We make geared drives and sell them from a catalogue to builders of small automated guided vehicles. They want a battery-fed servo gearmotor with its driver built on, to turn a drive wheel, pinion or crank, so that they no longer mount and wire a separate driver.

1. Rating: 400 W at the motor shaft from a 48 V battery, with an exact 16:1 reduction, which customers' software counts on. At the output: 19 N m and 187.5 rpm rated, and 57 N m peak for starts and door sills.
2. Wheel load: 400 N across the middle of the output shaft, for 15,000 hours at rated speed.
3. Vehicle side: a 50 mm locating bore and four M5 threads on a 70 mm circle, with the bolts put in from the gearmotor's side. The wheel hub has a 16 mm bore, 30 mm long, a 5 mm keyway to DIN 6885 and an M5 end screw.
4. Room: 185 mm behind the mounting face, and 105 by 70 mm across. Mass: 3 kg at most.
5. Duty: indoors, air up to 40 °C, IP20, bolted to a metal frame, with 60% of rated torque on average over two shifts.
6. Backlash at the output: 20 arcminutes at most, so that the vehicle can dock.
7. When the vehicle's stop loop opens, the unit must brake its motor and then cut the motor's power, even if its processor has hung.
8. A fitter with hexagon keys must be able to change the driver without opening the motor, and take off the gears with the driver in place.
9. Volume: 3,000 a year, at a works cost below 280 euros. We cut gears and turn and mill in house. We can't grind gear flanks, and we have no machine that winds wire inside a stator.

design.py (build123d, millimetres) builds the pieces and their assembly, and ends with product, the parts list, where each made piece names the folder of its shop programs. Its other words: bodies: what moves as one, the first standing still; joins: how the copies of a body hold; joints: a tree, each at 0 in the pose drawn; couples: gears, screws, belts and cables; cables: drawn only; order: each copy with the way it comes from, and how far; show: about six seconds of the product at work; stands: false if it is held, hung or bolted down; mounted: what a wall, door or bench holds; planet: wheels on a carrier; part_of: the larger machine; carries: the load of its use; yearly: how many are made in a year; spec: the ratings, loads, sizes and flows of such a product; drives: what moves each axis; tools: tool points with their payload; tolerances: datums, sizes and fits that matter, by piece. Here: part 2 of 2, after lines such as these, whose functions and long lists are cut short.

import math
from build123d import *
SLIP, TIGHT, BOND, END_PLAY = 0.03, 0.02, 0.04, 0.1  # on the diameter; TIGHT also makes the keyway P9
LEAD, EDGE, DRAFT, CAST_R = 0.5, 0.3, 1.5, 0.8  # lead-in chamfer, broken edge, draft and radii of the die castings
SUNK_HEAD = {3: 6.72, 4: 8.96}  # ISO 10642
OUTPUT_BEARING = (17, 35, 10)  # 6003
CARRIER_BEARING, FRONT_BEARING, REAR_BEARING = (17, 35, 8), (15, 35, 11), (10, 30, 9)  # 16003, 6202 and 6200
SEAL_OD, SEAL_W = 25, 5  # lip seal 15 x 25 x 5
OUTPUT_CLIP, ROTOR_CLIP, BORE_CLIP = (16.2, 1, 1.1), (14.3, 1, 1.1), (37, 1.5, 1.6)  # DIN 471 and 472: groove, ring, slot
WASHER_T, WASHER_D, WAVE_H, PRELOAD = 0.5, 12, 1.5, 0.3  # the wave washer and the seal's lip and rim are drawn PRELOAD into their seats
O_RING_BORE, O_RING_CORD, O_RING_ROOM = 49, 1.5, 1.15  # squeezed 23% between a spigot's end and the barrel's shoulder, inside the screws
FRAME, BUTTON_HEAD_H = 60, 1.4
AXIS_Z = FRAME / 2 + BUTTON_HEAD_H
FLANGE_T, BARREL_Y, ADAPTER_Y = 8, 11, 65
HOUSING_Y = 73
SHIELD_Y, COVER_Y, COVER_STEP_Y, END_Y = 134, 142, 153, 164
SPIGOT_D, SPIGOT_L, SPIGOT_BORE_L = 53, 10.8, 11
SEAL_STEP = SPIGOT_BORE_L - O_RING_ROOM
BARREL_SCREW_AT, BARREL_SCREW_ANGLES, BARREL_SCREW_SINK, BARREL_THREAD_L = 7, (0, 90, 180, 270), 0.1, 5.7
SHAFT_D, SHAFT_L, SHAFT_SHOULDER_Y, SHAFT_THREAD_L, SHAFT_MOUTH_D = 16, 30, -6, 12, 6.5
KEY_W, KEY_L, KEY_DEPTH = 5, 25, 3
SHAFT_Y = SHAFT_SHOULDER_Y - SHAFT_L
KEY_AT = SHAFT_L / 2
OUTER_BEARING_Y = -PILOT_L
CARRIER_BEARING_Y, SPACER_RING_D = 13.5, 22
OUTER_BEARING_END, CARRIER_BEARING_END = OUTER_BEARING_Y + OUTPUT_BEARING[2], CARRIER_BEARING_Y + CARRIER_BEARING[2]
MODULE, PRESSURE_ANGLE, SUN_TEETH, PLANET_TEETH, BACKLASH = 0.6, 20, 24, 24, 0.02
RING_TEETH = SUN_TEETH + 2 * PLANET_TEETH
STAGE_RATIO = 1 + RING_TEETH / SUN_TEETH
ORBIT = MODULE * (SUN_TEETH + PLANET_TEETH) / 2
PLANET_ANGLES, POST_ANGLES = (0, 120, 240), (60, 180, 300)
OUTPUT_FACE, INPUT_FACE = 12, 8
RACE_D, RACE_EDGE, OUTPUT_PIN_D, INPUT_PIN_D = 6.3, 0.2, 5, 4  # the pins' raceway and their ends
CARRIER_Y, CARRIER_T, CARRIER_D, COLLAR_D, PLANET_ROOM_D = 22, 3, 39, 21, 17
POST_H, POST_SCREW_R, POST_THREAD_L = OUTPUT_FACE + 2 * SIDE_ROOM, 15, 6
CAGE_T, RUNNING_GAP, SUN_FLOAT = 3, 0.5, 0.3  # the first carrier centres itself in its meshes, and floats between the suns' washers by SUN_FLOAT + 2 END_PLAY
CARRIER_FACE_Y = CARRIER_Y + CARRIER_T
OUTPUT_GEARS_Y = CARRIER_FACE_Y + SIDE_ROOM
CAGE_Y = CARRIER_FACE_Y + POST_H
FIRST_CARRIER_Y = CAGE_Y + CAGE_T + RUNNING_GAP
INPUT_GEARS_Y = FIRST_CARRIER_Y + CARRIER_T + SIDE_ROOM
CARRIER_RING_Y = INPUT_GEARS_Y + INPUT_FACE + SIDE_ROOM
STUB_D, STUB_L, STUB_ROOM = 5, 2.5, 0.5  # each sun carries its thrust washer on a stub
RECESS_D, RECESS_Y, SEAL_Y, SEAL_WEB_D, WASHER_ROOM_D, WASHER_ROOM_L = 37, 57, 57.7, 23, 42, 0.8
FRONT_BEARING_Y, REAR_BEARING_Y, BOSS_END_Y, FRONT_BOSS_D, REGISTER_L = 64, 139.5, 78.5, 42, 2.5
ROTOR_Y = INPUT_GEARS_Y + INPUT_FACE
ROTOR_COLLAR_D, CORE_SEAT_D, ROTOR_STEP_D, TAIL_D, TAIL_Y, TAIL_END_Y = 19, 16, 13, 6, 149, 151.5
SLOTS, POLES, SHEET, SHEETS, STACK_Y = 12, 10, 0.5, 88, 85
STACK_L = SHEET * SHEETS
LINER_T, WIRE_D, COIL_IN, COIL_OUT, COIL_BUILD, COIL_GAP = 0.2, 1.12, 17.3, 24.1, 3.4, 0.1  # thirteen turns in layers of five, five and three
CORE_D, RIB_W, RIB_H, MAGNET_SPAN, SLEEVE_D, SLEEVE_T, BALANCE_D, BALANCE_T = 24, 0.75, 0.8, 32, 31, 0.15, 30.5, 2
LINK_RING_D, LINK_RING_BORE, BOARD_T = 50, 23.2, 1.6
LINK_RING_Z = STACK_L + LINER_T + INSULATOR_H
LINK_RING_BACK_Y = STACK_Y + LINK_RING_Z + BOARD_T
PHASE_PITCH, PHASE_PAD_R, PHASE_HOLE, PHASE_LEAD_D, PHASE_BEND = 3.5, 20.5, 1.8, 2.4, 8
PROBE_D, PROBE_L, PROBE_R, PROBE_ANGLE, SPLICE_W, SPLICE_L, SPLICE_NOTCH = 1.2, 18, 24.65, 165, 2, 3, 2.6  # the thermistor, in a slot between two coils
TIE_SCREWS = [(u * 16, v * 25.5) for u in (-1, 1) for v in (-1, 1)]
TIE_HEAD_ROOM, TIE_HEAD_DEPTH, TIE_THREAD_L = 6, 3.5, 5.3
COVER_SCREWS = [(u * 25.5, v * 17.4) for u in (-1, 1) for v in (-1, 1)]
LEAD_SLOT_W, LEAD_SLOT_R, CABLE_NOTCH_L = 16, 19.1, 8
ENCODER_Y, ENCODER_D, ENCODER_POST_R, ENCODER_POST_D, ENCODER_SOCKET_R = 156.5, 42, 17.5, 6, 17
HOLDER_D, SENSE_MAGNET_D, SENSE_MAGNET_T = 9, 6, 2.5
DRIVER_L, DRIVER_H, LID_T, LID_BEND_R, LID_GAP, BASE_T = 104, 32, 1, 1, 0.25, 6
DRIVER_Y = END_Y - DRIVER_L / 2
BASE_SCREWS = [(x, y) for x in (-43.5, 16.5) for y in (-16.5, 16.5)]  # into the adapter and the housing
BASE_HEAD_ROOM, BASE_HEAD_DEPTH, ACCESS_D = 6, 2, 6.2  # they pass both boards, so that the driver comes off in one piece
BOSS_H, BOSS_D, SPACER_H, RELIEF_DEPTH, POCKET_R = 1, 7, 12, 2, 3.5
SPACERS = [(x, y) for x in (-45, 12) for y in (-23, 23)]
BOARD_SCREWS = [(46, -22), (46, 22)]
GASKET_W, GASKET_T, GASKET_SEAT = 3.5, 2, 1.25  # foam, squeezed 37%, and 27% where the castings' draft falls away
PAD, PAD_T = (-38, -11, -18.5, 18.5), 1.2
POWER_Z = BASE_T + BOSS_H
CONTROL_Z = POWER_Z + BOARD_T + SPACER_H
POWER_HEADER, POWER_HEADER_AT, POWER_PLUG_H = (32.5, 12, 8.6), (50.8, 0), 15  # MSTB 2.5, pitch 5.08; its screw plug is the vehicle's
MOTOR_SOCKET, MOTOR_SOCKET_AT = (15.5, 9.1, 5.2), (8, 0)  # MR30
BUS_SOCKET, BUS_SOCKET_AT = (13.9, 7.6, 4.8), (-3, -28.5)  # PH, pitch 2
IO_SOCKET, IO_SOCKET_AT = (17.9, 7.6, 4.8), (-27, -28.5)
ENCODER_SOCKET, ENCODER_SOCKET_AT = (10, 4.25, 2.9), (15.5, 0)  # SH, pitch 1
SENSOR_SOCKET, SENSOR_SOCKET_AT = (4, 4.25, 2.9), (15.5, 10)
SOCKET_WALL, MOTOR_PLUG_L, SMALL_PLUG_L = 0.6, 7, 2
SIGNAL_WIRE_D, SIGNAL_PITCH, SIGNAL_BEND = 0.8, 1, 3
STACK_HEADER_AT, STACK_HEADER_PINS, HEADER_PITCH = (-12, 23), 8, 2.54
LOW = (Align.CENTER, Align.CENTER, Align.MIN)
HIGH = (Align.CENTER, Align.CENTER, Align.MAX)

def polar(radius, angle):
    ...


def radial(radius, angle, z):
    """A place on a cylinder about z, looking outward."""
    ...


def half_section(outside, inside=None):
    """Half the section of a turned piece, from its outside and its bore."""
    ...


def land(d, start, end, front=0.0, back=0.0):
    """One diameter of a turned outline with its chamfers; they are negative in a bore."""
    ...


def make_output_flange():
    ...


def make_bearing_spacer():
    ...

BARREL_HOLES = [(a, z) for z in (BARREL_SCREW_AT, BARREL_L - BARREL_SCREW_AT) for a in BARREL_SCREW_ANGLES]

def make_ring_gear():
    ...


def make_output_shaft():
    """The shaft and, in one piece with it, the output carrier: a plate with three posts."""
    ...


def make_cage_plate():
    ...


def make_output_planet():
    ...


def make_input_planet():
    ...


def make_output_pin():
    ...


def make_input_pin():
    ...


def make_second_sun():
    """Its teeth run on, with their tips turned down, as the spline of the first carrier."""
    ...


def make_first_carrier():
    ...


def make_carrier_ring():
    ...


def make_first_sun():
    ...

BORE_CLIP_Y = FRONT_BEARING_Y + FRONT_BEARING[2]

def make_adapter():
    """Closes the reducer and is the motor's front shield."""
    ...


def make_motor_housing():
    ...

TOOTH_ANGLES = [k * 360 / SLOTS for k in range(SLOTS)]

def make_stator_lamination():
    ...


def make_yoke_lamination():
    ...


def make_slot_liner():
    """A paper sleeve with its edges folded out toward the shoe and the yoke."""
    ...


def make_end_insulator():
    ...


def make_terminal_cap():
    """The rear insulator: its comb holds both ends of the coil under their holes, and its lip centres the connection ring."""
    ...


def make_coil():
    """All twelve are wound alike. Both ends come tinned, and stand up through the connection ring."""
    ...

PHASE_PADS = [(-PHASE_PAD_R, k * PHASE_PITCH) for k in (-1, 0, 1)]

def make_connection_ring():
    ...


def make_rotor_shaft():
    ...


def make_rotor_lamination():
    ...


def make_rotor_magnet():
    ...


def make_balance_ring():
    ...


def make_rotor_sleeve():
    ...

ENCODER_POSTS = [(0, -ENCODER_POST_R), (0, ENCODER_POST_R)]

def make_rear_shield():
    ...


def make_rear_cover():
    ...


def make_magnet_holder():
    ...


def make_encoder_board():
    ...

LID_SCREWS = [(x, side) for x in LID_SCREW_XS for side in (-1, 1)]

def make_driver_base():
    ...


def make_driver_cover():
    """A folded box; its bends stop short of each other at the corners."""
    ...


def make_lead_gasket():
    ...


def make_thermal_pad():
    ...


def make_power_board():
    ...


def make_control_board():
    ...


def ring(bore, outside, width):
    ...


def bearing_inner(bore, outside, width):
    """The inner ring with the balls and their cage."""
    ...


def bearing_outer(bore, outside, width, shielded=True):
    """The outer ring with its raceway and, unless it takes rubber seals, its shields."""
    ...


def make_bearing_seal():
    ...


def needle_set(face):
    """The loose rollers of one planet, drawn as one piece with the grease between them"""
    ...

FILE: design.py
def make_shaft_seal():
    """The air side lies on z = 0; the lip and its garter spring face +z."""
    r, h, w = (FRONT_BEARING[0] - PRELOAD) / 2, (SEAL_OD - FRONT_BEARING[0]) / 2 + PRELOAD, SEAL_W
    case = [(0.93, 0), (1, 0.1), (1, 0.9), (0.93, 1), (0.76, 1), (0.72, 0.95), (0.72, 0.28)]
    lip = [(0.3, 0.28), (0.25, 0.42), (0.3, 0.56), (0.3, 0.76), (0.36, 0.8), (0.36, 0.88), (0.3, 0.95), (0.23, 0.95), (0, 0.72), (0.205, 0.28), (0.22, 0)]
    with BuildPart() as seal:
        with BuildSketch(Plane.XZ):
            with BuildLine():
                Polyline([(r + a * h, b * w) for a, b in case] + [(r + a * w, b * w) for a, b in lip], close=True)
            make_face()
            with Locations((r + 0.34 * w, 0.66 * w)):
                Circle(0.07 * w)
        revolve(axis=Axis.Z)
    return seal.part


def make_o_ring():
    with BuildPart() as o_ring:
        Torus((O_RING_BORE + O_RING_CORD) / 2, O_RING_CORD / 2)
    return o_ring.part


def shaft_circlip(clip, back, lug):
    """DIN 471; back is its width opposite the gap, lug the height of its lugs."""
    inner, gap, wide, hole = clip[0] / 2, 3.3, 3.4, 1.7
    across = (gap + wide) / 2
    with BuildPart() as circlip:
        with BuildSketch():
            with Locations((0, 0.2 * back)):
                Circle(inner + 0.8 * back)
            with Locations((-across, -0.6 * inner), (across, -0.6 * inner)):
                Rectangle(wide, inner + lug, align=(Align.CENTER, Align.MAX))
            Circle(inner + lug, mode=Mode.INTERSECT)
            Circle(inner, mode=Mode.SUBTRACT)
            Rectangle(gap, inner + 2 * lug, align=(Align.CENTER, Align.MAX), mode=Mode.SUBTRACT)
            with Locations([(side * across, -math.sqrt((inner + lug - hole) ** 2 - across**2)) for side in (-1, 1)]):
                Circle(hole / 2, mode=Mode.SUBTRACT)
        extrude(amount=clip[1])
    return circlip.part


def make_bore_circlip():
    """DIN 472."""
    outer, back, lug, hole, gap = BORE_CLIP[0] / 2, 3.4, 5.4, 2.5, 6.8
    reach, across = outer - lug + hole, gap / 2 + hole
    angle = math.degrees(math.asin(across / reach))
    with BuildPart() as circlip:
        with BuildSketch():
            Circle(outer + back)
            with Locations((0, -0.2 * back)):
                Circle(outer - 0.8 * back, mode=Mode.SUBTRACT)
            with Locations(Rot(0, 0, angle)):
                with Locations((-gap / 4, -outer)):
                    Rectangle(2 * hole + gap / 2, 2 * lug)
            mirror(about=Plane.YZ)
            Circle(outer, mode=Mode.INTERSECT)
            Rectangle(gap, 2 * outer, align=(Align.CENTER, Align.MAX), mode=Mode.SUBTRACT)
            with Locations([polar(reach, side * angle - 90) for side in (-1, 1)]):
                Circle(hole / 2, mode=Mode.SUBTRACT)
        extrude(amount=BORE_CLIP[1])
    return circlip.part


def make_wave_washer():
    outside, bore, sheet = 29.6, 24.7, 0.4
    wave = (WAVE_H + PRELOAD - sheet) / 2
    rims = [Edge.make_spline([(*polar(d / 2, a), wave + wave * math.cos(math.radians(3 * a))) for a in range(0, 360, 10)], periodic=True) for d in (bore, outside)]
    with BuildPart() as washer:
        extrude(Face.make_surface_from_curves(*rims), amount=sheet, dir=(0, 0, 1))
    return washer.part


def make_key():
    with BuildPart() as key:
        with BuildSketch():
            SlotOverall(KEY_L, KEY_W)
        extrude(amount=KEY_W)
        chamfer(key.edges().group_by(Axis.Z)[0] + key.edges().group_by(Axis.Z)[-1], EDGE)
    return key.part


def make_sense_magnet():
    with BuildPart() as magnet:
        Cylinder((SENSE_MAGNET_D - BOND) / 2, SENSE_MAGNET_T, align=LOW)
    return magnet.part


def make_thermistor():
    """A sleeved probe below the splice of its leads, whose end lies on z = 0."""
    with BuildPart() as probe:
        Cylinder(PROBE_D / 2, PROBE_L, align=HIGH)
        with BuildSketch():
            SlotOverall(SPLICE_W, PROBE_D + END_PLAY, rotation=90)
        extrude(amount=-SPLICE_L)
    return probe.part


def screw(d, length, head, key, top, under=0.0):
    """A shank with a turned head, given as (diameter, z), and a hexagon socket down from its top."""
    with BuildPart() as part:
        revolve(half_section(land(d, -length, under, 0.12 * d) + head), Axis.Z)
        with BuildSketch(Plane.XY.offset(top)):
            RegularPolygon(key / 2, 6, major_radius=False)
        extrude(amount=-0.44 * d, mode=Mode.SUBTRACT)
    return part.part


def sunk_screw(d, length):
    return screw(d, length, [(SUNK_HEAD[d], 0)], {3: 2, 4: 2.5}[d], 0, (d - SUNK_HEAD[d]) / 2)


def cap_screw(d, length):
    return screw(d, length, land({2.5: 4.5, 3: 5.5}[d], 0, d, 0, 0.09 * d), {2.5: 2, 3: 2.5}[d], d)


def button_screw(d, length):
    head, high, key = {2.5: (4.7, BUTTON_HEAD_H, 1.5), 3: (5.7, 1.65, 2)}[d]
    with BuildPart() as part:
        with BuildSketch(Plane.XZ):
            with BuildLine():
                Polyline((0.22 * head, high), (0, high), (0, -length), (0.38 * d, -length), (d / 2, 0.12 * d - length),
                         (d / 2, 0), (head / 2, 0), (head / 2, 0.15 * high))
                RadiusArc((head / 2, 0.15 * high), (0.22 * head, high), -0.6 * head)
            make_face()
        revolve(axis=Axis.Z)
        with BuildSketch(Plane.XY.offset(high)):
            RegularPolygon(key / 2, 6, major_radius=False)
        extrude(amount=-0.65 * high, mode=Mode.SUBTRACT)
    return part.part


def make_spacer():
    with BuildPart() as spacer:
        with BuildSketch():
            RegularPolygon(5.5 / 2, 6, major_radius=False, rotation=30)
        extrude(amount=SPACER_H)
        with Locations((0, 0, SPACER_H)):
            Hole(1.5, 6)
        revolve(half_section(land(3, -6, -0.75, EDGE) + land(2.35, -0.75, 0)), Axis.Z)
    return spacer.part


def socket(size, poles=0, pitch=0.0):
    """A board socket that stands on z = 0 with its mouth at x = 0, facing +x; a rib off the middle keys it."""
    width, depth, height = size
    with BuildPart() as body:
        Box(depth, width, height, align=(Align.MAX, Align.CENTER, Align.MIN))
        with Locations((0, 0, height / 2)):
            Box(0.7 * depth, width - 2 * SOCKET_WALL, height - 2 * SOCKET_WALL, align=(Align.MAX, Align.CENTER, Align.CENTER), mode=Mode.SUBTRACT)
        with Locations((0, width / 6, SOCKET_WALL)):
            Box(depth, SOCKET_WALL, 0.4, align=(Align.MAX, Align.CENTER, Align.MIN))
        if poles:
            with BuildSketch(Plane.YZ.offset(-0.7 * depth)):
                with Locations((0, height / 2)):
                    with GridLocations(pitch, 0, poles, 1):
                        Rectangle(pitch / 4, pitch / 4)
            extrude(amount=0.55 * depth)
    return body.part


def plug(size, length):
    """The plug of such a socket, in the socket's coordinates."""
    width, depth, height = size
    with BuildPart() as body:
        with Locations((0, 0, height / 2)):
            Box(length, width, height - EDGE, align=(Align.MIN, Align.CENTER, Align.CENTER))
            Box(0.7 * depth - END_PLAY, width - 2 * SOCKET_WALL, height - 2 * SOCKET_WALL, align=(Align.MAX, Align.CENTER, Align.CENTER))
        with Locations((0, width / 6, SOCKET_WALL)):
            Box(depth, SOCKET_WALL + END_PLAY, 0.45, align=(Align.MAX, Align.CENTER, Align.MIN), mode=Mode.SUBTRACT)
    return body.part


def make_stack_header():
    with BuildPart() as header:
        Box(STACK_HEADER_PINS * HEADER_PITCH, 2 * HEADER_PITCH, HEADER_PITCH, align=LOW)
        with GridLocations(HEADER_PITCH, HEADER_PITCH, STACK_HEADER_PINS, 2):
            Box(0.64, 0.64, HEADER_PITCH + 6, align=LOW)
    return header.part


def make_stack_socket():
    with BuildPart() as strip:
        Box(STACK_HEADER_PINS * HEADER_PITCH, 2 * HEADER_PITCH, 8.5, align=HIGH)
        with Locations((0, 0, -2)):
            with GridLocations(HEADER_PITCH, HEADER_PITCH, STACK_HEADER_PINS, 2):
                Box(0.7, 0.7, 8.5, align=HIGH, mode=Mode.SUBTRACT)
    return strip.part


# ---- Places
FLIP = Rot(0, 180, 0)


def on_axis(y, angle=0.0, at=(0, 0)):
    return Location(Plane((0, y, AXIS_Z), x_dir=(-1, 0, 0), z_dir=(0, 1, 0))) * Pos(*at, 0) * Rot(0, 0, angle)


def on_orbit(y, angle):
    """A planet's place, turned to bring a tooth gap toward the sun."""
    return on_axis(y, 180 / PLANET_TEETH, polar(ORBIT, angle))


def in_driver(at=(0, 0), z=0.0, angle=0.0):
    return Location(Plane.YZ) * Pos(DRIVER_Y + at[0], AXIS_Z + at[1], FRAME / 2 + z) * Rot(0, 0, angle)


POWER_TOP, CONTROL_TOP = POWER_Z + BOARD_T, CONTROL_Z + BOARD_T
ENCODER_PLUG_PLACE = on_axis(ENCODER_Y, 0, (-ENCODER_SOCKET_R, 0)) * FLIP

if __name__ == "__main__":
    output_planet, output_pin, output_needles = make_output_planet(), make_output_pin(), needle_set(OUTPUT_FACE)
    input_planet, input_pin, input_needles = make_input_planet(), make_input_pin(), needle_set(INPUT_FACE)
    output_washer, input_washer, sun_washer = (ring(d + 2 * SLIP, WASHER_D, WASHER_T) for d in (OUTPUT_PIN_D, INPUT_PIN_D, STUB_D))
    stator_sheet, yoke_sheet, rotor_sheet = make_stator_lamination(), make_yoke_lamination(), make_rotor_lamination()
    liner, insulator, terminal_cap, coil = make_slot_liner(), make_end_insulator(), make_terminal_cap(), make_coil()
    magnet, balance_ring, bearing_seal, o_ring, spacer = make_rotor_magnet(), make_balance_ring(), make_bearing_seal(), make_o_ring(), make_spacer()
    barrel_screw, cage_screw, base_screw = sunk_screw(4, 8), sunk_screw(3, 8), cap_screw(3, 8)
    tie_screw, cover_screw, small_screw, board_screw = cap_screw(3, 70), cap_screw(2.5, 16), button_screw(2.5, 6), button_screw(3, 6)
    encoder_socket, encoder_plug, bore_circlip = socket(ENCODER_SOCKET), plug(ENCODER_SOCKET, SMALL_PLUG_L), make_bore_circlip()

    assembly = Compound(children=[
        on_axis(0) * make_output_flange(),  # Output flange-1
        on_axis(BARREL_Y) * make_ring_gear(),  # Ring gear-1
        *[on_axis(BARREL_Y) * radial(FRAME / 2 - BARREL_SCREW_SINK, a, z) * barrel_screw for a, z in BARREL_HOLES],  # Barrel screw
        *[on_axis(y + O_RING_ROOM / 2) * o_ring for y in (BARREL_Y + SEAL_STEP, ADAPTER_Y - SPIGOT_BORE_L)],  # O-ring
        on_axis(OUTER_BEARING_Y) * bearing_outer(*OUTPUT_BEARING, shielded=False),  # Output bearing outer-1
        on_axis(OUTER_BEARING_Y) * bearing_inner(*OUTPUT_BEARING),  # Output bearing inner-1
        *[on_axis(OUTER_BEARING_Y + z) * bearing_seal for z in (0.2, OUTPUT_BEARING[2] - 1.2)],  # Output bearing seal
        on_axis(OUTER_BEARING_END) * make_bearing_spacer(),  # Bearing spacer-1
        on_axis(CARRIER_BEARING_Y) * bearing_outer(*CARRIER_BEARING),  # Carrier bearing outer-1
        on_axis(CARRIER_BEARING_Y) * bearing_inner(*CARRIER_BEARING),  # Carrier bearing inner-1
        on_axis(SHAFT_Y) * make_output_shaft(),  # Output shaft-1
        on_axis(SHAFT_Y) * radial(SHAFT_D / 2 - KEY_DEPTH, 0, KEY_AT) * make_key(),  # Key-1
        on_axis(OUTER_BEARING_Y - OUTPUT_CLIP[1], 75) * shaft_circlip(OUTPUT_CLIP, 2.3, 3.8),  # Output circlip-1
        *[on_orbit(CARRIER_FACE_Y + WASHER_T, a) * output_pin for a in PLANET_ANGLES],  # Output pin
        *[on_orbit(y, a) * output_washer for y in (CARRIER_FACE_Y, CAGE_Y - WASHER_T) for a in PLANET_ANGLES],  # Output washer
        *[on_orbit(OUTPUT_GEARS_Y, a) * output_planet for a in PLANET_ANGLES],  # Output planet
        *[on_orbit(OUTPUT_GEARS_Y + END_PLAY, a) * output_needles for a in PLANET_ANGLES],  # Output needles
        on_axis(CAGE_Y) * make_cage_plate(),  # Cage plate-1
        *[on_axis(CAGE_Y + CAGE_T, 0, polar(POST_SCREW_R, a)) * cage_screw for a in POST_ANGLES],  # Cage screw
        on_axis(OUTPUT_GEARS_Y) * make_second_sun(),  # Second sun-1
        *[on_axis(y - WASHER_T) * sun_washer for y in (OUTPUT_GEARS_Y, INPUT_GEARS_Y)],  # Sun washer
        on_axis(FIRST_CARRIER_Y) * make_first_carrier(),  # First carrier-1
        *[on_orbit(FIRST_CARRIER_Y + CARRIER_T + WASHER_T, a) * input_pin for a in PLANET_ANGLES],  # Input pin
        *[on_orbit(y, a) * input_washer for y in (FIRST_CARRIER_Y + CARRIER_T, CARRIER_RING_Y - WASHER_T) for a in PLANET_ANGLES],  # Input washer
        *[on_orbit(INPUT_GEARS_Y, a) * input_planet for a in PLANET_ANGLES],  # Input planet
        *[on_orbit(INPUT_GEARS_Y + END_PLAY, a) * input_needles for a in PLANET_ANGLES],  # Input needles
        on_axis(CARRIER_RING_Y) * make_carrier_ring(),  # Carrier ring-1
        on_axis(INPUT_GEARS_Y) * make_first_sun(),  # First sun-1
        on_axis(ADAPTER_Y) * make_adapter(),  # Adapter-1
        on_axis(SEAL_Y + SEAL_W) * FLIP * make_shaft_seal(),  # Shaft seal-1
        on_axis(FRONT_BEARING_Y) * bearing_outer(*FRONT_BEARING),  # Front bearing outer-1
        on_axis(FRONT_BEARING_Y) * bearing_inner(*FRONT_BEARING),  # Front bearing inner-1
        *[on_axis(y) * bore_circlip for y in (BORE_CLIP_Y, OUTER_BEARING_END, CARRIER_BEARING_Y - BORE_CLIP[1])],  # Bore circlip
        on_axis(FRONT_BEARING_Y - ROTOR_CLIP[1]) * shaft_circlip(ROTOR_CLIP, 2.2, 3.6),  # Rotor circlip-1
        on_axis(ROTOR_Y) * make_rotor_shaft(),  # Rotor shaft-1
        *[on_axis(STACK_Y + k * SHEET) * rotor_sheet for k in range(SHEETS)],  # Rotor lamination
        *[on_axis(STACK_Y, k * 360 / POLES) * magnet for k in range(POLES)],  # Rotor magnet
        *[on_axis(y) * balance_ring for y in (STACK_Y - BALANCE_T, STACK_Y + STACK_L)],  # Balance ring
        on_axis(STACK_Y - BALANCE_T) * make_rotor_sleeve(),  # Rotor sleeve-1
        on_axis(HOUSING_Y) * make_motor_housing(),  # Motor housing-1
        *[on_axis(STACK_Y + k * SHEET) * stator_sheet for k in range(SHEETS)],  # Stator lamination
        *[on_axis(STACK_Y + k * SHEET) * yoke_sheet for k in range(SHEETS)],  # Yoke lamination
        *[on_axis(STACK_Y, a) * liner for a in TOOTH_ANGLES],  # Slot liner
        *[on_axis(STACK_Y - LINER_T, a) * Rot(180, 0, 0) * insulator for a in TOOTH_ANGLES],  # End insulator
        *[on_axis(STACK_Y + STACK_L + LINER_T, a) * terminal_cap for a in TOOTH_ANGLES],  # Terminal cap
        *[on_axis(STACK_Y, a) * coil for a in TOOTH_ANGLES],  # Coil
        on_axis(STACK_Y + LINK_RING_Z) * make_connection_ring(),  # Connection ring-1
        on_axis(LINK_RING_BACK_Y, PROBE_ANGLE, polar(PROBE_R, PROBE_ANGLE)) * make_thermistor(),  # Winding thermistor-1
        on_axis(REAR_BEARING_Y) * bearing_outer(*REAR_BEARING),  # Rear bearing outer-1
        on_axis(REAR_BEARING_Y) * bearing_inner(*REAR_BEARING),  # Rear bearing inner-1
        on_axis(REAR_BEARING_Y + REAR_BEARING[2]) * make_wave_washer(),  # Wave washer-1
        on_axis(SHIELD_Y) * make_rear_shield(),  # Rear shield-1
        *[on_axis(COVER_Y - TIE_HEAD_DEPTH, 0, p) * tie_screw for p in TIE_SCREWS],  # Tie screw
        on_axis(TAIL_Y) * make_magnet_holder(),  # Magnet holder-1
        on_axis(TAIL_END_Y) * make_sense_magnet(),  # Encoder magnet-1
        on_axis(ENCODER_Y + BOARD_T) * FLIP * make_encoder_board(),  # Encoder board-1
        *[on_axis(ENCODER_Y + BOARD_T, 0, p) * small_screw for p in ENCODER_POSTS],  # Encoder screw
        on_axis(COVER_Y) * make_rear_cover(),  # Rear cover-1
        *[on_axis(COVER_STEP_Y, 0, p) * cover_screw for p in COVER_SCREWS],  # Rear cover screw
        in_driver() * make_driver_base(),  # Driver base-1
        in_driver(z=GASKET_SEAT - GASKET_T) * make_lead_gasket(),  # Lead gasket-1
        *[in_driver(p, BASE_T - BASE_HEAD_DEPTH) * base_screw for p in BASE_SCREWS],  # Base screw
        in_driver(z=BASE_T - (PAD_T - BOSS_H) / 2) * make_thermal_pad(),  # Thermal pad-1
        in_driver(z=POWER_Z) * make_power_board(),  # Power board-1
        *[in_driver(p, POWER_TOP) * spacer for p in SPACERS],  # Spacer
        in_driver(z=CONTROL_Z) * make_control_board(),  # Control board-1
        *[place * board_screw for place in [in_driver(p, POWER_TOP) for p in BOARD_SCREWS] + [in_driver(p, CONTROL_TOP) for p in SPACERS]],  # Board screw
        in_driver(POWER_HEADER_AT, POWER_TOP) * socket(POWER_HEADER, 6, 5.08),  # Power header-1
        in_driver(MOTOR_SOCKET_AT, POWER_TOP) * socket(MOTOR_SOCKET),  # Motor socket-1
        in_driver(MOTOR_SOCKET_AT, POWER_TOP) * plug(MOTOR_SOCKET, MOTOR_PLUG_L),  # Motor plug-1
        in_driver(STACK_HEADER_AT, POWER_TOP) * make_stack_header(),  # Stack header-1
        in_driver(STACK_HEADER_AT, CONTROL_Z) * make_stack_socket(),  # Stack socket-1
        in_driver(BUS_SOCKET_AT, CONTROL_TOP, -90) * socket(BUS_SOCKET, 6, 2),  # Bus socket-1
        in_driver(IO_SOCKET_AT, CONTROL_TOP, -90) * socket(IO_SOCKET, 8, 2),  # Signal socket-1
        *[place * encoder_socket for place in (ENCODER_PLUG_PLACE, in_driver(ENCODER_SOCKET_AT, CONTROL_TOP))],  # Encoder socket
        *[place * encoder_plug for place in (ENCODER_PLUG_PLACE, in_driver(ENCODER_SOCKET_AT, CONTROL_TOP))],  # Encoder plug
        in_driver(SENSOR_SOCKET_AT, CONTROL_TOP) * socket(SENSOR_SOCKET),  # Thermistor socket-1
        in_driver(SENSOR_SOCKET_AT, CONTROL_TOP) * plug(SENSOR_SOCKET, SMALL_PLUG_L),  # Thermistor plug-1
        in_driver() * make_driver_cover(),  # Driver cover-1
        *[in_driver((x, side * FRAME / 2), BASE_T / 2) * Rot(-90 * side, 0, 0) * small_screw for x, side in LID_SCREWS],  # Driver cover screw
    ])


# ---- The product
def copies(name, count, first=1):
    return [f"{name}-{k}" for k in range(first, first + count)]


def made(name, material, finish, **more):
    return {name: {"folder": name.lower().replace(" ", "_"), "material": material, "finish": finish, **more}}


def bought(names, sold_as, material, finish, grams, **more):
    return {name: {"bought": sold_as, "material": material, "finish": finish, "grams": grams, **more} for name in names.split(", ")}


def standard(names, sold_as, finish):
    return {name: {"bought": sold_as, "finish": finish} for name in names.split(", ")}


def put(names, way, travel=60):
    return {"put": [names] if isinstance(names, str) else names, "from": way, "travel": travel}


def point(place, *at):
    return list((place * Pos(*at)).position) if at else list(place.position)


def hinge(name, on, at=(0, 0), y=0):
    return {"name": name, "type": "hinge", "on": on, "moves": name, "at": point(on_axis(y, 0, at)), "axis": REAR}


FRONT, REAR, SIDE, INWARD, UP, DOWN = [0, -1, 0], [0, 1, 0], [1, 0, 0], [-1, 0, 0], [0, 0, 1], [0, 0, -1]
MOTOR_GREY, DRIVER_GREY = "#858a9c paint", "#4a4a54 paint"
STATOR_SHEETS, YOKE_SHEETS, ROTOR_SHEETS = (copies(f"{name} lamination", SHEETS) for name in ("Stator", "Yoke", "Rotor"))
COILS, MAGNETS, THREE = copies("Coil", SLOTS), copies("Rotor magnet", POLES), (1, 2, 3)
RATED_TORQUE, PEAK_TORQUE, ROTOR_RPM, EFFICIENCY = 1.27, 3.8, 3000, 0.94
RATIO = STAGE_RATIO**2
FLANGE_SPIGOT = [*polar((SPIGOT_D - SLIP) / 2, 45), BARREL_Y + BARREL_SCREW_AT]

OUTPUT_SEATS = (OUTER_BEARING_Y + OUTPUT_BEARING[2] / 2, CARRIER_BEARING_Y + CARRIER_BEARING[2] / 2)


def phase_lead(y, colour):
    """From its hole in the connection ring, out through the window and over into the motor plug."""
    # Its stripped end is soldered in the hole and cut off flush on the coils' side
    height, out = POWER_TOP + MOTOR_SOCKET[2] / 2, LINK_RING_BACK_Y + PHASE_BEND
    return {"d": PHASE_LEAD_D, "finish": colour, "through": [
        ["frame", point(on_axis(LINK_RING_BACK_Y, 0, (-PHASE_PAD_R, y))), REAR], ["frame", point(on_axis(out, 0, (-PHASE_PAD_R - PHASE_BEND, y))), SIDE],
        ["frame", point(in_driver((out - DRIVER_Y, y), height - PHASE_BEND)), SIDE], ["frame", point(in_driver((out - DRIVER_Y - PHASE_BEND, y), height)), FRONT],
        ["frame", point(in_driver((MOTOR_SOCKET_AT[0] + MOTOR_PLUG_L, y), height)), FRONT]]}


def signal_wires(count, way, socket_at):
    """Single wires side by side, along a way of (x, y, z, direction) in the driver and over into their plug on the control board."""
    height, x = CONTROL_TOP + ENCODER_SOCKET[2] / 2, way[-1][0]
    way = [*way, (x, socket_at[1], height - SIGNAL_BEND, SIDE), (x - SIGNAL_BEND, socket_at[1], height, FRONT),
           (socket_at[0] + SMALL_PLUG_L, socket_at[1], height, FRONT)]
    return [{"d": SIGNAL_WIRE_D, "finish": "black rubber" if k else "red rubber",
             "through": [["frame", point(in_driver((x, y + (k - (count - 1) / 2) * SIGNAL_PITCH), z)), heading] for x, y, z, heading in way]} for k in range(count)]


ENCODER_X, ENCODER_Z = ENCODER_Y - ENCODER_SOCKET[2] / 2 - DRIVER_Y, ENCODER_SOCKET_R + SMALL_PLUG_L - FRAME / 2
NOTCH_X = COVER_Y + CABLE_NOTCH_L - SIGNAL_BEND - DRIVER_Y
ENCODER_WAY = [(ENCODER_X, 0, ENCODER_Z, SIDE), (ENCODER_X - SIGNAL_BEND, 0, ENCODER_Z + SIGNAL_BEND, FRONT),
               (NOTCH_X + SIGNAL_BEND, 0, ENCODER_Z + SIGNAL_BEND, FRONT), (NOTCH_X, 0, ENCODER_Z + 2 * SIGNAL_BEND, SIDE)]
PROBE_X, PROBE_Y = polar(PROBE_R, PROBE_ANGLE)
SPLICE_X, SPLICE_Z = LINK_RING_BACK_Y - DRIVER_Y, -PROBE_X - FRAME / 2
THERMISTOR_WAY = [(SPLICE_X, PROBE_Y, SPLICE_Z, REAR), *[(SPLICE_X + SIGNAL_BEND, PROBE_Y, z, SIDE) for z in (SPLICE_Z + SIGNAL_BEND, POWER_TOP)]]


def planet_steps(stage):
    """Washers, pins and planets go onto a carrier from behind; grease holds the needles in a planet until it is on its pin."""
    return [
        *[step for k in THREE for step in (
            {"group": f"{stage} pin {k}", "steps": [{"put": [f"{stage} pin-{k}"]}, put(f"{stage} washer-{k}", FRONT, 10)]}, put(f"@{stage} pin {k}", REAR),
            {"group": f"{stage} planet {k}", "steps": [{"put": [f"{stage} planet-{k}"]}, put(f"{stage} needles-{k}", REAR, 20)]},
            put(f"@{stage} planet {k}", REAR))],
        put(copies(f"{stage} washer", 3, 4), REAR)]


def pole_steps(k, angle):
    """A coil is wound on a mandrel, over its liner and insulators, and pushed onto its tooth."""
    x, z = polar(1, angle)
    return [{"group": f"pole {k}", "steps": [{"put": [f"Slot liner-{k}"]}, put(f"End insulator-{k}", FRONT, 10), put(f"Terminal cap-{k}", REAR, 10),
                                             {"put": [f"Coil-{k}"], "in_place": "wound"}]},
            put(f"@pole {k}", [-x, 0, z], 25)]


def barrel_screw_steps(first):
    return [put(f"Barrel screw-{first + k}", way, 20) for k, way in enumerate((INWARD, UP, SIDE, DOWN))]


product = {
    "name": "AGV integrated servo gearmotor, 48 V, 400 W, 16:1",
    "yearly": 3000,
    "pieces": {
        **made("Output flange", "aluminium 6061-T6", "aluminium"),
        **made("Bearing spacer", "steel C45", "steel"),
        **made("Ring gear", "alloy steel 42CrMo4", MOTOR_GREY, inside="steel"),
        **made("Output shaft", "alloy steel 42CrMo4", "bright steel"),
        **made("Cage plate", "steel C45", "steel"),
        **made("Output planet", "case-hardening steel 16MnCr5", "steel"),
        **made("Input planet", "case-hardening steel 16MnCr5", "steel"),
        **made("Output pin", "bearing steel 100Cr6", "ground steel"),
        **made("Input pin", "bearing steel 100Cr6", "ground steel"),
        **made("Second sun", "case-hardening steel 16MnCr5", "steel"),
        **made("First sun", "case-hardening steel 16MnCr5", "steel"),
        **made("First carrier", "alloy steel 42CrMo4", "steel"),
        **made("Carrier ring", "steel C45", "steel"),
        **made("Adapter", "aluminium 6061-T6", MOTOR_GREY, inside="aluminium"),
        **made("Motor housing", "aluminium 6063-T6", MOTOR_GREY, inside="aluminium"),
        **made("Stator lamination", "electrical steel M400-50A", "steel"),
        **made("Yoke lamination", "electrical steel M400-50A", "steel"),
        **made("Rotor lamination", "electrical steel M400-50A", "steel"),
        **made("End insulator", "PBT-GF30 V0", "black plastic"),
        **made("Terminal cap", "PBT-GF30 V0", "black plastic"),
        **made("Connection ring", "FR4", "green plastic"),
        **made("Rotor shaft", "alloy steel 42CrMo4", "bright steel"),
        **made("Balance ring", "brass C360", "brass"),
        **made("Rotor sleeve", "stainless steel 304", "stainless steel"),
        **made("Rear shield", "aluminium A380", MOTOR_GREY),
        **made("Rear cover", "aluminium A380", MOTOR_GREY),
        **made("Magnet holder", "brass C360", "brass"),
        **made("Encoder board", "FR4", "green plastic"),
        **made("Driver base", "aluminium 6061-T6", MOTOR_GREY),
        **made("Driver cover", "steel DC01", DRIVER_GREY),
        **made("Lead gasket", "foam", "black rubber"),
        **made("Thermal pad", "silicone", "light blue rubber"),  # a soft, ceramic-filled grade of 3 W/m K
        **made("Power board", "FR4", "green plastic"),
        **made("Control board", "FR4", "green plastic"),
        **bought("Output bearing outer, Output bearing inner", "deep-groove ball bearing 6003-2RS C3, 17 x 35 x 10", "bearing steel 100Cr6", "bright steel", 19),
        **bought("Output bearing seal", "rubber seal of the 6003-2RS", "rubber NBR", "#7a4f55 rubber", 0.5),
        **bought("Carrier bearing outer, Carrier bearing inner", "deep-groove ball bearing 16003-2Z C3, 17 x 35 x 8", "bearing steel 100Cr6", "bright steel", 16),
        **bought("Front bearing outer, Front bearing inner", "deep-groove ball bearing 6202-2Z C3, 15 x 35 x 11", "bearing steel 100Cr6", "bright steel", 23),
        **bought("Rear bearing outer, Rear bearing inner", "deep-groove ball bearing 6200-2Z, 10 x 30 x 9", "bearing steel 100Cr6", "bright steel", 16),
        **bought("Output needles", "set of 16 needle rollers 1.5 x 11.8, DIN 5402", "bearing steel 100Cr6", "bright steel", 2.6),
        **bought("Input needles", "set of 16 needle rollers 1.5 x 7.8, DIN 5402", "bearing steel 100Cr6", "bright steel", 1.7),
        **bought("Output washer, Sun washer", "thrust washer 5 x 12 x 0.5, hardened", "hardened steel strip", "steel", 0.37),
        **bought("Input washer", "thrust washer 4 x 12 x 0.5, hardened", "hardened steel strip", "steel", 0.39),
        **bought("Key", "parallel key DIN6885 A 5 x 5 x 25, steel C45", "steel C45", "bright steel", 4.7),
        **bought("Output circlip", "shaft circlip DIN 471 17 x 1, groove 16.2 x 1.1", "spring steel", "blackened spring steel", 0.83),
        **bought("Rotor circlip", "shaft circlip DIN 471 15 x 1, groove 14.3 x 1.1", "spring steel", "blackened spring steel", 0.72),
        **bought("Bore circlip", "bore circlip DIN 472 35 x 1.5, groove 37 x 1.6", "spring steel", "blackened spring steel", 3.3),
        **bought("Wave washer", "wave spring washer for bearing 6200, 29.6 x 24.7 x 0.4, 2.6 high when free, 45 N at 1.5",
                 "spring steel", "bright steel", 0.66, flexible=True),
        **bought("Shaft seal", "rotary shaft seal 15 x 25 x 5, type A, fkm", "rubber FKM", "brown rubber", 4),
        **standard("O-ring", "ORING 49x1.5", "black rubber"),
        **bought("Coil", "enamelled copper winding wire 1.12, grade 1, class H, 13 turns", "copper", "copper", 13),
        **bought("Slot liner", "aramid paper slot liner 0.2, class H", "aramid paper", "#e8dfc0 plastic", 0.2),
        **bought("Rotor magnet", "neodymium arc magnet N42SH, R15.3 x R12 x 44, 32 degrees", "NdFeB", "nickel", 8.3),
        **bought("Encoder magnet", "diametral neodymium magnet 6 x 2.5", "NdFeB", "nickel", 0.5),
        **bought("Winding thermistor", "NTC thermistor 10k, 200 C, sleeved slot probe with leads", "epoxy", "black plastic", 0.04),
        **standard("Barrel screw", "ISO10642 M4x8", "blackened steel"),
        **standard("Cage screw", "ISO10642 M3x8", "blackened steel"),
        **standard("Base screw", "ISO4762 M3x8", "zinc steel"),
        **standard("Tie screw", "ISO4762 M3x70", "blackened steel"),
        **standard("Rear cover screw", "ISO4762 M2.5x16", "blackened steel"),
        **standard("Encoder screw, Driver cover screw", "ISO7380 M2.5x6", "stainless steel"),
        **standard("Board screw", "ISO7380 M3x6", "zinc steel"),
        **bought("Spacer", "male-female hexagon standoff M3 x 12 + 6, 5.5 across flats, brass", "brass", "brass", 2.67, threads=[
            {"male": True, "d": 3, "pitch": 0.5, "from": [0, 0, -0.75], "to": [0, 0, -6]},
            {"male": False, "d": 3, "pitch": 0.5, "from": [0, 0, SPACER_H], "to": [0, 0, SPACER_H - 6]}]),
        **bought("Power header", "pluggable terminal header MSTB 2.5 HC, 6 poles, 5.08 mm, 16 A a pole", "PA6 V0", "#3f9a4a plastic", 3),
        **bought("Motor socket", "board socket MR30PW, 3 poles, 15 A, 35 A peak", "PA6 V0", "yellow plastic", 1.8),
        **bought("Motor plug", "cable plug MR30, 3 poles, 15 A, 35 A peak", "PA6 V0", "yellow plastic", 1.6),
        **bought("Stack header", "board-to-board header, 16 pins, 2.54 mm", "PBT V0", "black plastic", 1),
        **bought("Stack socket", "board-to-board socket, 16 pins, 2.54 mm", "PBT V0", "black plastic", 1.3),
        **bought("Bus socket", "board socket PH, 6 poles, 2 mm, side entry", "PA6 V0", "white plastic", 0.4),
        **bought("Signal socket", "board socket PH, 8 poles, 2 mm, side entry", "PA6 V0", "white plastic", 0.5),
        **bought("Encoder socket", "board socket SH, 8 poles, 1 mm, side entry", "PA6 V0", "white plastic", 0.15),
        **bought("Encoder plug", "cable plug SH, 8 poles, 1 mm", "PA6 V0", "white plastic", 0.1),
        **bought("Thermistor socket", "board socket SH, 2 poles, 1 mm, side entry", "PA6 V0", "white plastic", 0.06),
        **bought("Thermistor plug", "cable plug SH, 2 poles, 1 mm", "PA6 V0", "white plastic", 0.04),
    },
    "bodies": {
        "frame": ["Output flange-1"],
        "output": ["Output shaft-1", "Key-1", "Output circlip-1", "Bearing spacer-1", "Cage plate-1", "Output bearing inner-1", "Carrier bearing inner-1",
                   *copies("Output pin", 3), *copies("Output washer", 6), *copies("Output needles", 3), *copies("Cage screw", 3)],
        **{f"output planet {k}": [f"Output planet-{k}"] for k in THREE},
        "first carrier": ["First carrier-1", "Second sun-1", "Carrier ring-1", "Sun washer-1",
                          *copies("Input pin", 3), *copies("Input washer", 6), *copies("Input needles", 3)],
        **{f"input planet {k}": [f"Input planet-{k}"] for k in THREE},
        "rotor": ["Rotor shaft-1", "First sun-1", "Sun washer-2", "Rotor circlip-1", "Front bearing inner-1", "Rear bearing inner-1",
                  "Rotor sleeve-1", "Magnet holder-1", "Encoder magnet-1", *copies("Balance ring", 2), *ROTOR_SHEETS, *MAGNETS],
    },
    "joins": [
        *[[f"{name} bearing outer-1", "Output flange-1", "press"] for name in ("Output", "Carrier")],
        *[[f"{name} bearing inner-1", "Output shaft-1", "press"] for name in ("Output", "Carrier")],
        # The seals come snapped into their bearing
        *[[name, "Output bearing outer-1", "press"] for name in copies("Output bearing seal", 2)],
        ["Key-1", "Output shaft-1", "press"],
        *[[f"Output pin-{k}", plate, "press"] for k in THREE for plate in ("Output shaft-1", "Cage plate-1")],
        *[[f"Input pin-{k}", plate, "press"] for k in THREE for plate in ("First carrier-1", "Carrier ring-1")],
        ["Second sun-1", "First carrier-1", "press"], ["First sun-1", "Rotor shaft-1", "press"],
        ["Output circlip-1", "Output shaft-1", "snap"], ["Rotor circlip-1", "Rotor shaft-1", "snap"],
        ["Bore circlip-1", "Adapter-1", "snap"], ["Bore circlip-2", "Output flange-1", "snap"], ["Bore circlip-3", "Output flange-1", "snap"],
        ["Shaft seal-1", "Adapter-1", "press"], ["Front bearing outer-1", "Adapter-1", "press"],
        ["Front bearing inner-1", "Rotor shaft-1", "press"], ["Rear bearing inner-1", "Rotor shaft-1", "press"],
        *[[name, "Rotor shaft-1", "glue"] for name in copies("Balance ring", 2)],
        *[[a, b, "glue"] for stack in (STATOR_SHEETS, YOKE_SHEETS, ROTOR_SHEETS) for a, b in zip(stack, stack[1:])],  # bonding varnish
        *[[name, "Rotor shaft-1", "glue"] for name in ROTOR_SHEETS[::8]],
        *[[star, yoke, "glue"] for star, yoke in zip(STATOR_SHEETS[::8], YOKE_SHEETS[::8])],
        *[[name, "Motor housing-1", "press"] for name in YOKE_SHEETS[::8]],  # shrunk in
        # Each magnet is bonded to the whole stack under it as well, and the stack's ribs take its torque
        *[[name, other, "glue"] for name in MAGNETS for other in ("Balance ring-1", "Rotor sleeve-1")],
        # Impregnating varnish
        *[[f"Slot liner-{k}", other, "glue"] for k in range(1, SLOTS + 1) for other in (STATOR_SHEETS[0], f"End insulator-{k}", f"Terminal cap-{k}", f"Coil-{k}")],
        *[["Winding thermistor-1", COILS[round(PROBE_ANGLE * SLOTS / 360 + side)], "glue"] for side in (-0.5, 0.5)],
        *[[name, "Connection ring-1", "solder"] for name in COILS],
        ["Magnet holder-1", "Rotor shaft-1", "glue"], ["Encoder magnet-1", "Magnet holder-1", "glue"],
        ["Thermal pad-1", "Driver base-1", "glue"],  # self-adhesive on that side
        ["Encoder socket-1", "Encoder board-1", "solder"],
        *[[name, "Power board-1", "solder"] for name in ("Power header-1", "Motor socket-1", "Stack header-1")],
        *[[name, "Control board-1", "solder"] for name in ("Stack socket-1", "Bus socket-1", "Signal socket-1", "Encoder socket-2", "Thermistor socket-1")],
        # The contacts' friction and the housings' detents hold the plugs
        *[[f"{name} plug-{k}", f"{name} socket-{k}", "press"] for name, k in (("Motor", 1), ("Encoder", 1), ("Encoder", 2), ("Thermistor", 1))],
    ],
    # Each carrier's pin holes are reamed through both of its plates, which are then marked and stay a pair
    "tolerances": {"together": [["Output shaft", "Cage plate"], ["First carrier", "Carrier ring"]],
                   # The flange's spigot and bearing seats centre the output planets in the ring
                   "Output flange": {"datums": [[*polar((SPIGOT_D + FRAME) / 4, 45), BARREL_Y], FLANGE_SPIGOT],
                                     "features": [{"at": FLANGE_SPIGOT, "size": [0, 0.02]},
                                                  *[{"at": [0, 0, y], "size": "JS6", "position": 0.02} for y in OUTPUT_SEATS]]}},
    "joints": [
        hinge("output", "frame"),
        *[hinge(f"output planet {k}", "output", polar(ORBIT, a), OUTPUT_GEARS_Y + OUTPUT_FACE / 2) for k, a in zip(THREE, PLANET_ANGLES)],
        hinge("first carrier", "frame", y=FIRST_CARRIER_Y),
        *[hinge(f"input planet {k}", "first carrier", polar(ORBIT, a), INPUT_GEARS_Y + INPUT_FACE / 2) for k, a in zip(THREE, PLANET_ANGLES)],
        hinge("rotor", "frame", y=STACK_Y),
    ],
    "couples": [
        *[{"follows": f"output planet {k}", "drive": "output", "ratio": -RING_TEETH / PLANET_TEETH, "planet": True,
           "between": [f"Output planet-{k}", "Ring gear-1"]} for k in THREE],
        {"follows": "first carrier", "drive": "output", "ratio": STAGE_RATIO, "planet": True, "between": ["Second sun-1", "Output planet-1"]},
        *[{"follows": f"input planet {k}", "drive": "first carrier", "ratio": -RING_TEETH / PLANET_TEETH, "planet": True,
           "between": [f"Input planet-{k}", "Ring gear-1"]} for k in THREE],
        {"follows": "rotor", "drive": "first carrier", "ratio": STAGE_RATIO, "planet": True, "between": ["First sun-1", "Input planet-1"]},
    ],
    "drives": [{"joint": "output", "by": ["Coil-1", "Rotor magnet-1"], "rated": round(RATED_TORQUE * RATIO * EFFICIENCY),
                "peak": round(PEAK_TORQUE * RATIO * EFFICIENCY), "speed": ROTOR_RPM / RATIO * 6, "brake": False}],
    "tools": [{"on": "Output shaft-1", "at": point(on_axis(SHAFT_Y + KEY_AT)), "payload_kg": 40}],
    # Supply: the vehicle's 48 V battery (20 to 58 V; 10 A, 30 A peak) on two pairs of poles of the power header, through a 30 A blade fuse to the bridge.
    # All that lies on the bus is rated 100 V, above the 94 V at which the surge diode clamps.
    # 12 V, 0.5 A: step-down converter on the power board, for the gate drivers. 3.3 V, 0.1 A: its regulator, for the control and encoder boards.
    # Motor, 10.5 A, 31.5 A peak: six MOSFETs, the motor socket and three 1.5 mm2 PTFE leads to the connection ring.
    # Encoder: SPI and quadrature inputs of the processor, by eight wires. Winding thermistor: an analogue input, by its own pair.
    # The thermistors cut the current back at 100 C on the power board and at 130 C in the winding.
    # Stop button and limit switches (on the vehicle): isolated inputs of the signal socket. When the stop loop opens, the processor brakes the motor,
    # and half a second later all three gate drivers are shut down without its help. There is no holding brake and no fan.
    # Braking resistor (on the vehicle): the chopper, on the last two poles of the power header; a comparator fires it at 61 V, or the processor sooner.
    "cables": [
        *[phase_lead(y, colour) for (_, y), colour in zip(PHASE_PADS, ("yellow rubber", "green rubber", "blue rubber"))],
        *signal_wires(8, ENCODER_WAY, ENCODER_SOCKET_AT), *signal_wires(2, THERMISTOR_WAY, SENSOR_SOCKET_AT),
    ],
    # The stacks are bonded under a press, the leads are soldered with the coils, and the gears are greased before the barrel is closed
    "order": [
        {"put": ["Rotor shaft-1"]}, put("Balance ring-1", REAR, 80), *[put(name, REAR, 80) for name in ROTOR_SHEETS],
        put(MAGNETS, REAR, 80), put("Balance ring-2", REAR), put("Rotor sleeve-1", REAR, 80),
        {"group": "front shield", "steps": [
            {"put": ["Adapter-1"]}, put(["Front bearing outer-1", "Front bearing inner-1"], REAR), put("Bore circlip-1", REAR)]},
        # The rotor stands on its rear bearing's shoulder; the front shield is pressed on by its bearing's inner ring, and then the sun is pressed in
        put("@front shield", FRONT), put("Rotor circlip-1", FRONT), put("Shaft seal-1", FRONT), put("First sun-1", FRONT),
        {"group": "stator", "steps": [
            {"put": STATOR_SHEETS[:1]}, *[put(name, REAR, 10) for name in STATOR_SHEETS[1:]],
            *[step for k, angle in enumerate(TOOTH_ANGLES, 1) for step in pole_steps(k, angle)],
            {"group": "yoke", "steps": [{"put": YOKE_SHEETS[:1]}, *[put(name, REAR, 10) for name in YOKE_SHEETS[1:]]]},
            put("@yoke", FRONT), put("Winding thermistor-1", REAR, 30), put("Connection ring-1", REAR)]},
        {"group": "housed stator", "steps": [{"put": ["Motor housing-1"]}, put("@stator", REAR, 70)]},
        # The rotor stands on its sun's front face while the rear bearing is pressed on by its inner ring
        put("@housed stator", REAR, 90), put(["Rear bearing outer-1", "Rear bearing inner-1"], REAR),
        {"group": "shield", "steps": [{"put": ["Rear shield-1"]}, put("Wave washer-1", FRONT)]},
        put("@shield", REAR), put(copies("Tie screw", 4), REAR, 90), put("Magnet holder-1", REAR), put("Encoder magnet-1", REAR),
        {"group": "encoder", "steps": [{"put": ["Encoder board-1"]}, put("Encoder socket-1", FRONT), put("Encoder plug-1", SIDE)]},
        put("@encoder", REAR), put(copies("Encoder screw", 2), REAR), put("Rear cover-1", REAR), put(copies("Rear cover screw", 4), REAR),
        put("O-ring-2", FRONT), put("Sun washer-2", FRONT),
        {"group": "output carrier", "steps": [
            {"put": ["Output shaft-1"]}, *planet_steps("Output"),
            put("Cage plate-1", REAR), put(copies("Cage screw", 3), REAR)]},
        {"group": "first stage", "steps": [
            {"put": ["First carrier-1"]}, put("Second sun-1", FRONT), *planet_steps("Input"), put("Carrier ring-1", REAR), put("Sun washer-1", FRONT)]},
        {"group": "output bearing", "steps": [
            {"put": ["Output bearing outer-1", "Output bearing inner-1"]}, put("Output bearing seal-1", FRONT, 10), put("Output bearing seal-2", REAR, 10)]},
        {"group": "reducer", "steps": [
            {"put": ["Output flange-1"]}, put("Bore circlip-2", FRONT), put("Bore circlip-3", REAR),
            put(["Carrier bearing outer-1", "Carrier bearing inner-1"], REAR), put("O-ring-1", REAR),
            put("@output carrier", REAR, 80), put("Bearing spacer-1", FRONT), put("@output bearing", FRONT),
            put("Output circlip-1", FRONT), put("Key-1", INWARD), put("Ring gear-1", REAR),
            *barrel_screw_steps(1), put("@first stage", REAR)]},
        put("@reducer", FRONT), *barrel_screw_steps(5),
        {"group": "power stage", "steps": [{"put": ["Power board-1"]}, put(["Power header-1", "Motor socket-1", "Stack header-1"], SIDE)]},
        {"group": "controller", "steps": [
            {"put": ["Control board-1"]}, put("Stack socket-1", INWARD), put(["Bus socket-1", "Signal socket-1", "Encoder socket-2", "Thermistor socket-1"], SIDE)]},
        {"group": "driver", "steps": [
            {"put": ["Driver base-1"]}, put("Thermal pad-1", SIDE), put("@power stage", SIDE), put(copies("Spacer", 4), SIDE), put(copies("Board screw", 2), SIDE),
            put("@controller", SIDE), put(copies("Board screw", 4, 3), SIDE), put("Lead gasket-1", INWARD)]},
        put("@driver", SIDE), put(copies("Base screw", 4), SIDE),
        {"put": ["Motor plug-1"], "path": [[0, 16, 0], [30, 0, 0]]},
        {"put": ["Encoder plug-2", "Thermistor plug-1"], "path": [[0, 5, 0], [30, 0, 0]]},
        put("Driver cover-1", SIDE), put(["Driver cover screw-1", "Driver cover screw-3"], DOWN), put(["Driver cover screw-2", "Driver cover screw-4"], UP),
    ],
    "show": [{"move": {"output": 360}, "seconds": 2.5}, {"move": {"output": 180}, "seconds": 1.5}, {"move": {"output": 0}, "seconds": 2}],
    "carries": [{"on": ["Output shaft-1"], "newtons": 400}],
    "stands": False,
    "mounted": ["Output flange-1"],
    "part_of": "automated guided vehicle",
    "spec": {
        "grams": 2700,
        "size": [FRAME + DRIVER_H, END_Y - SHAFT_Y, 2 * AXIS_Z], "volts": 48, "watts": 400, "ip": 20,
        "mates": [["Output flange-1", "PCD 70"]],
        "loads": [{"joint": "output", "newton_metres": round(PEAK_TORQUE * RATIO * EFFICIENCY)}],
    },
}
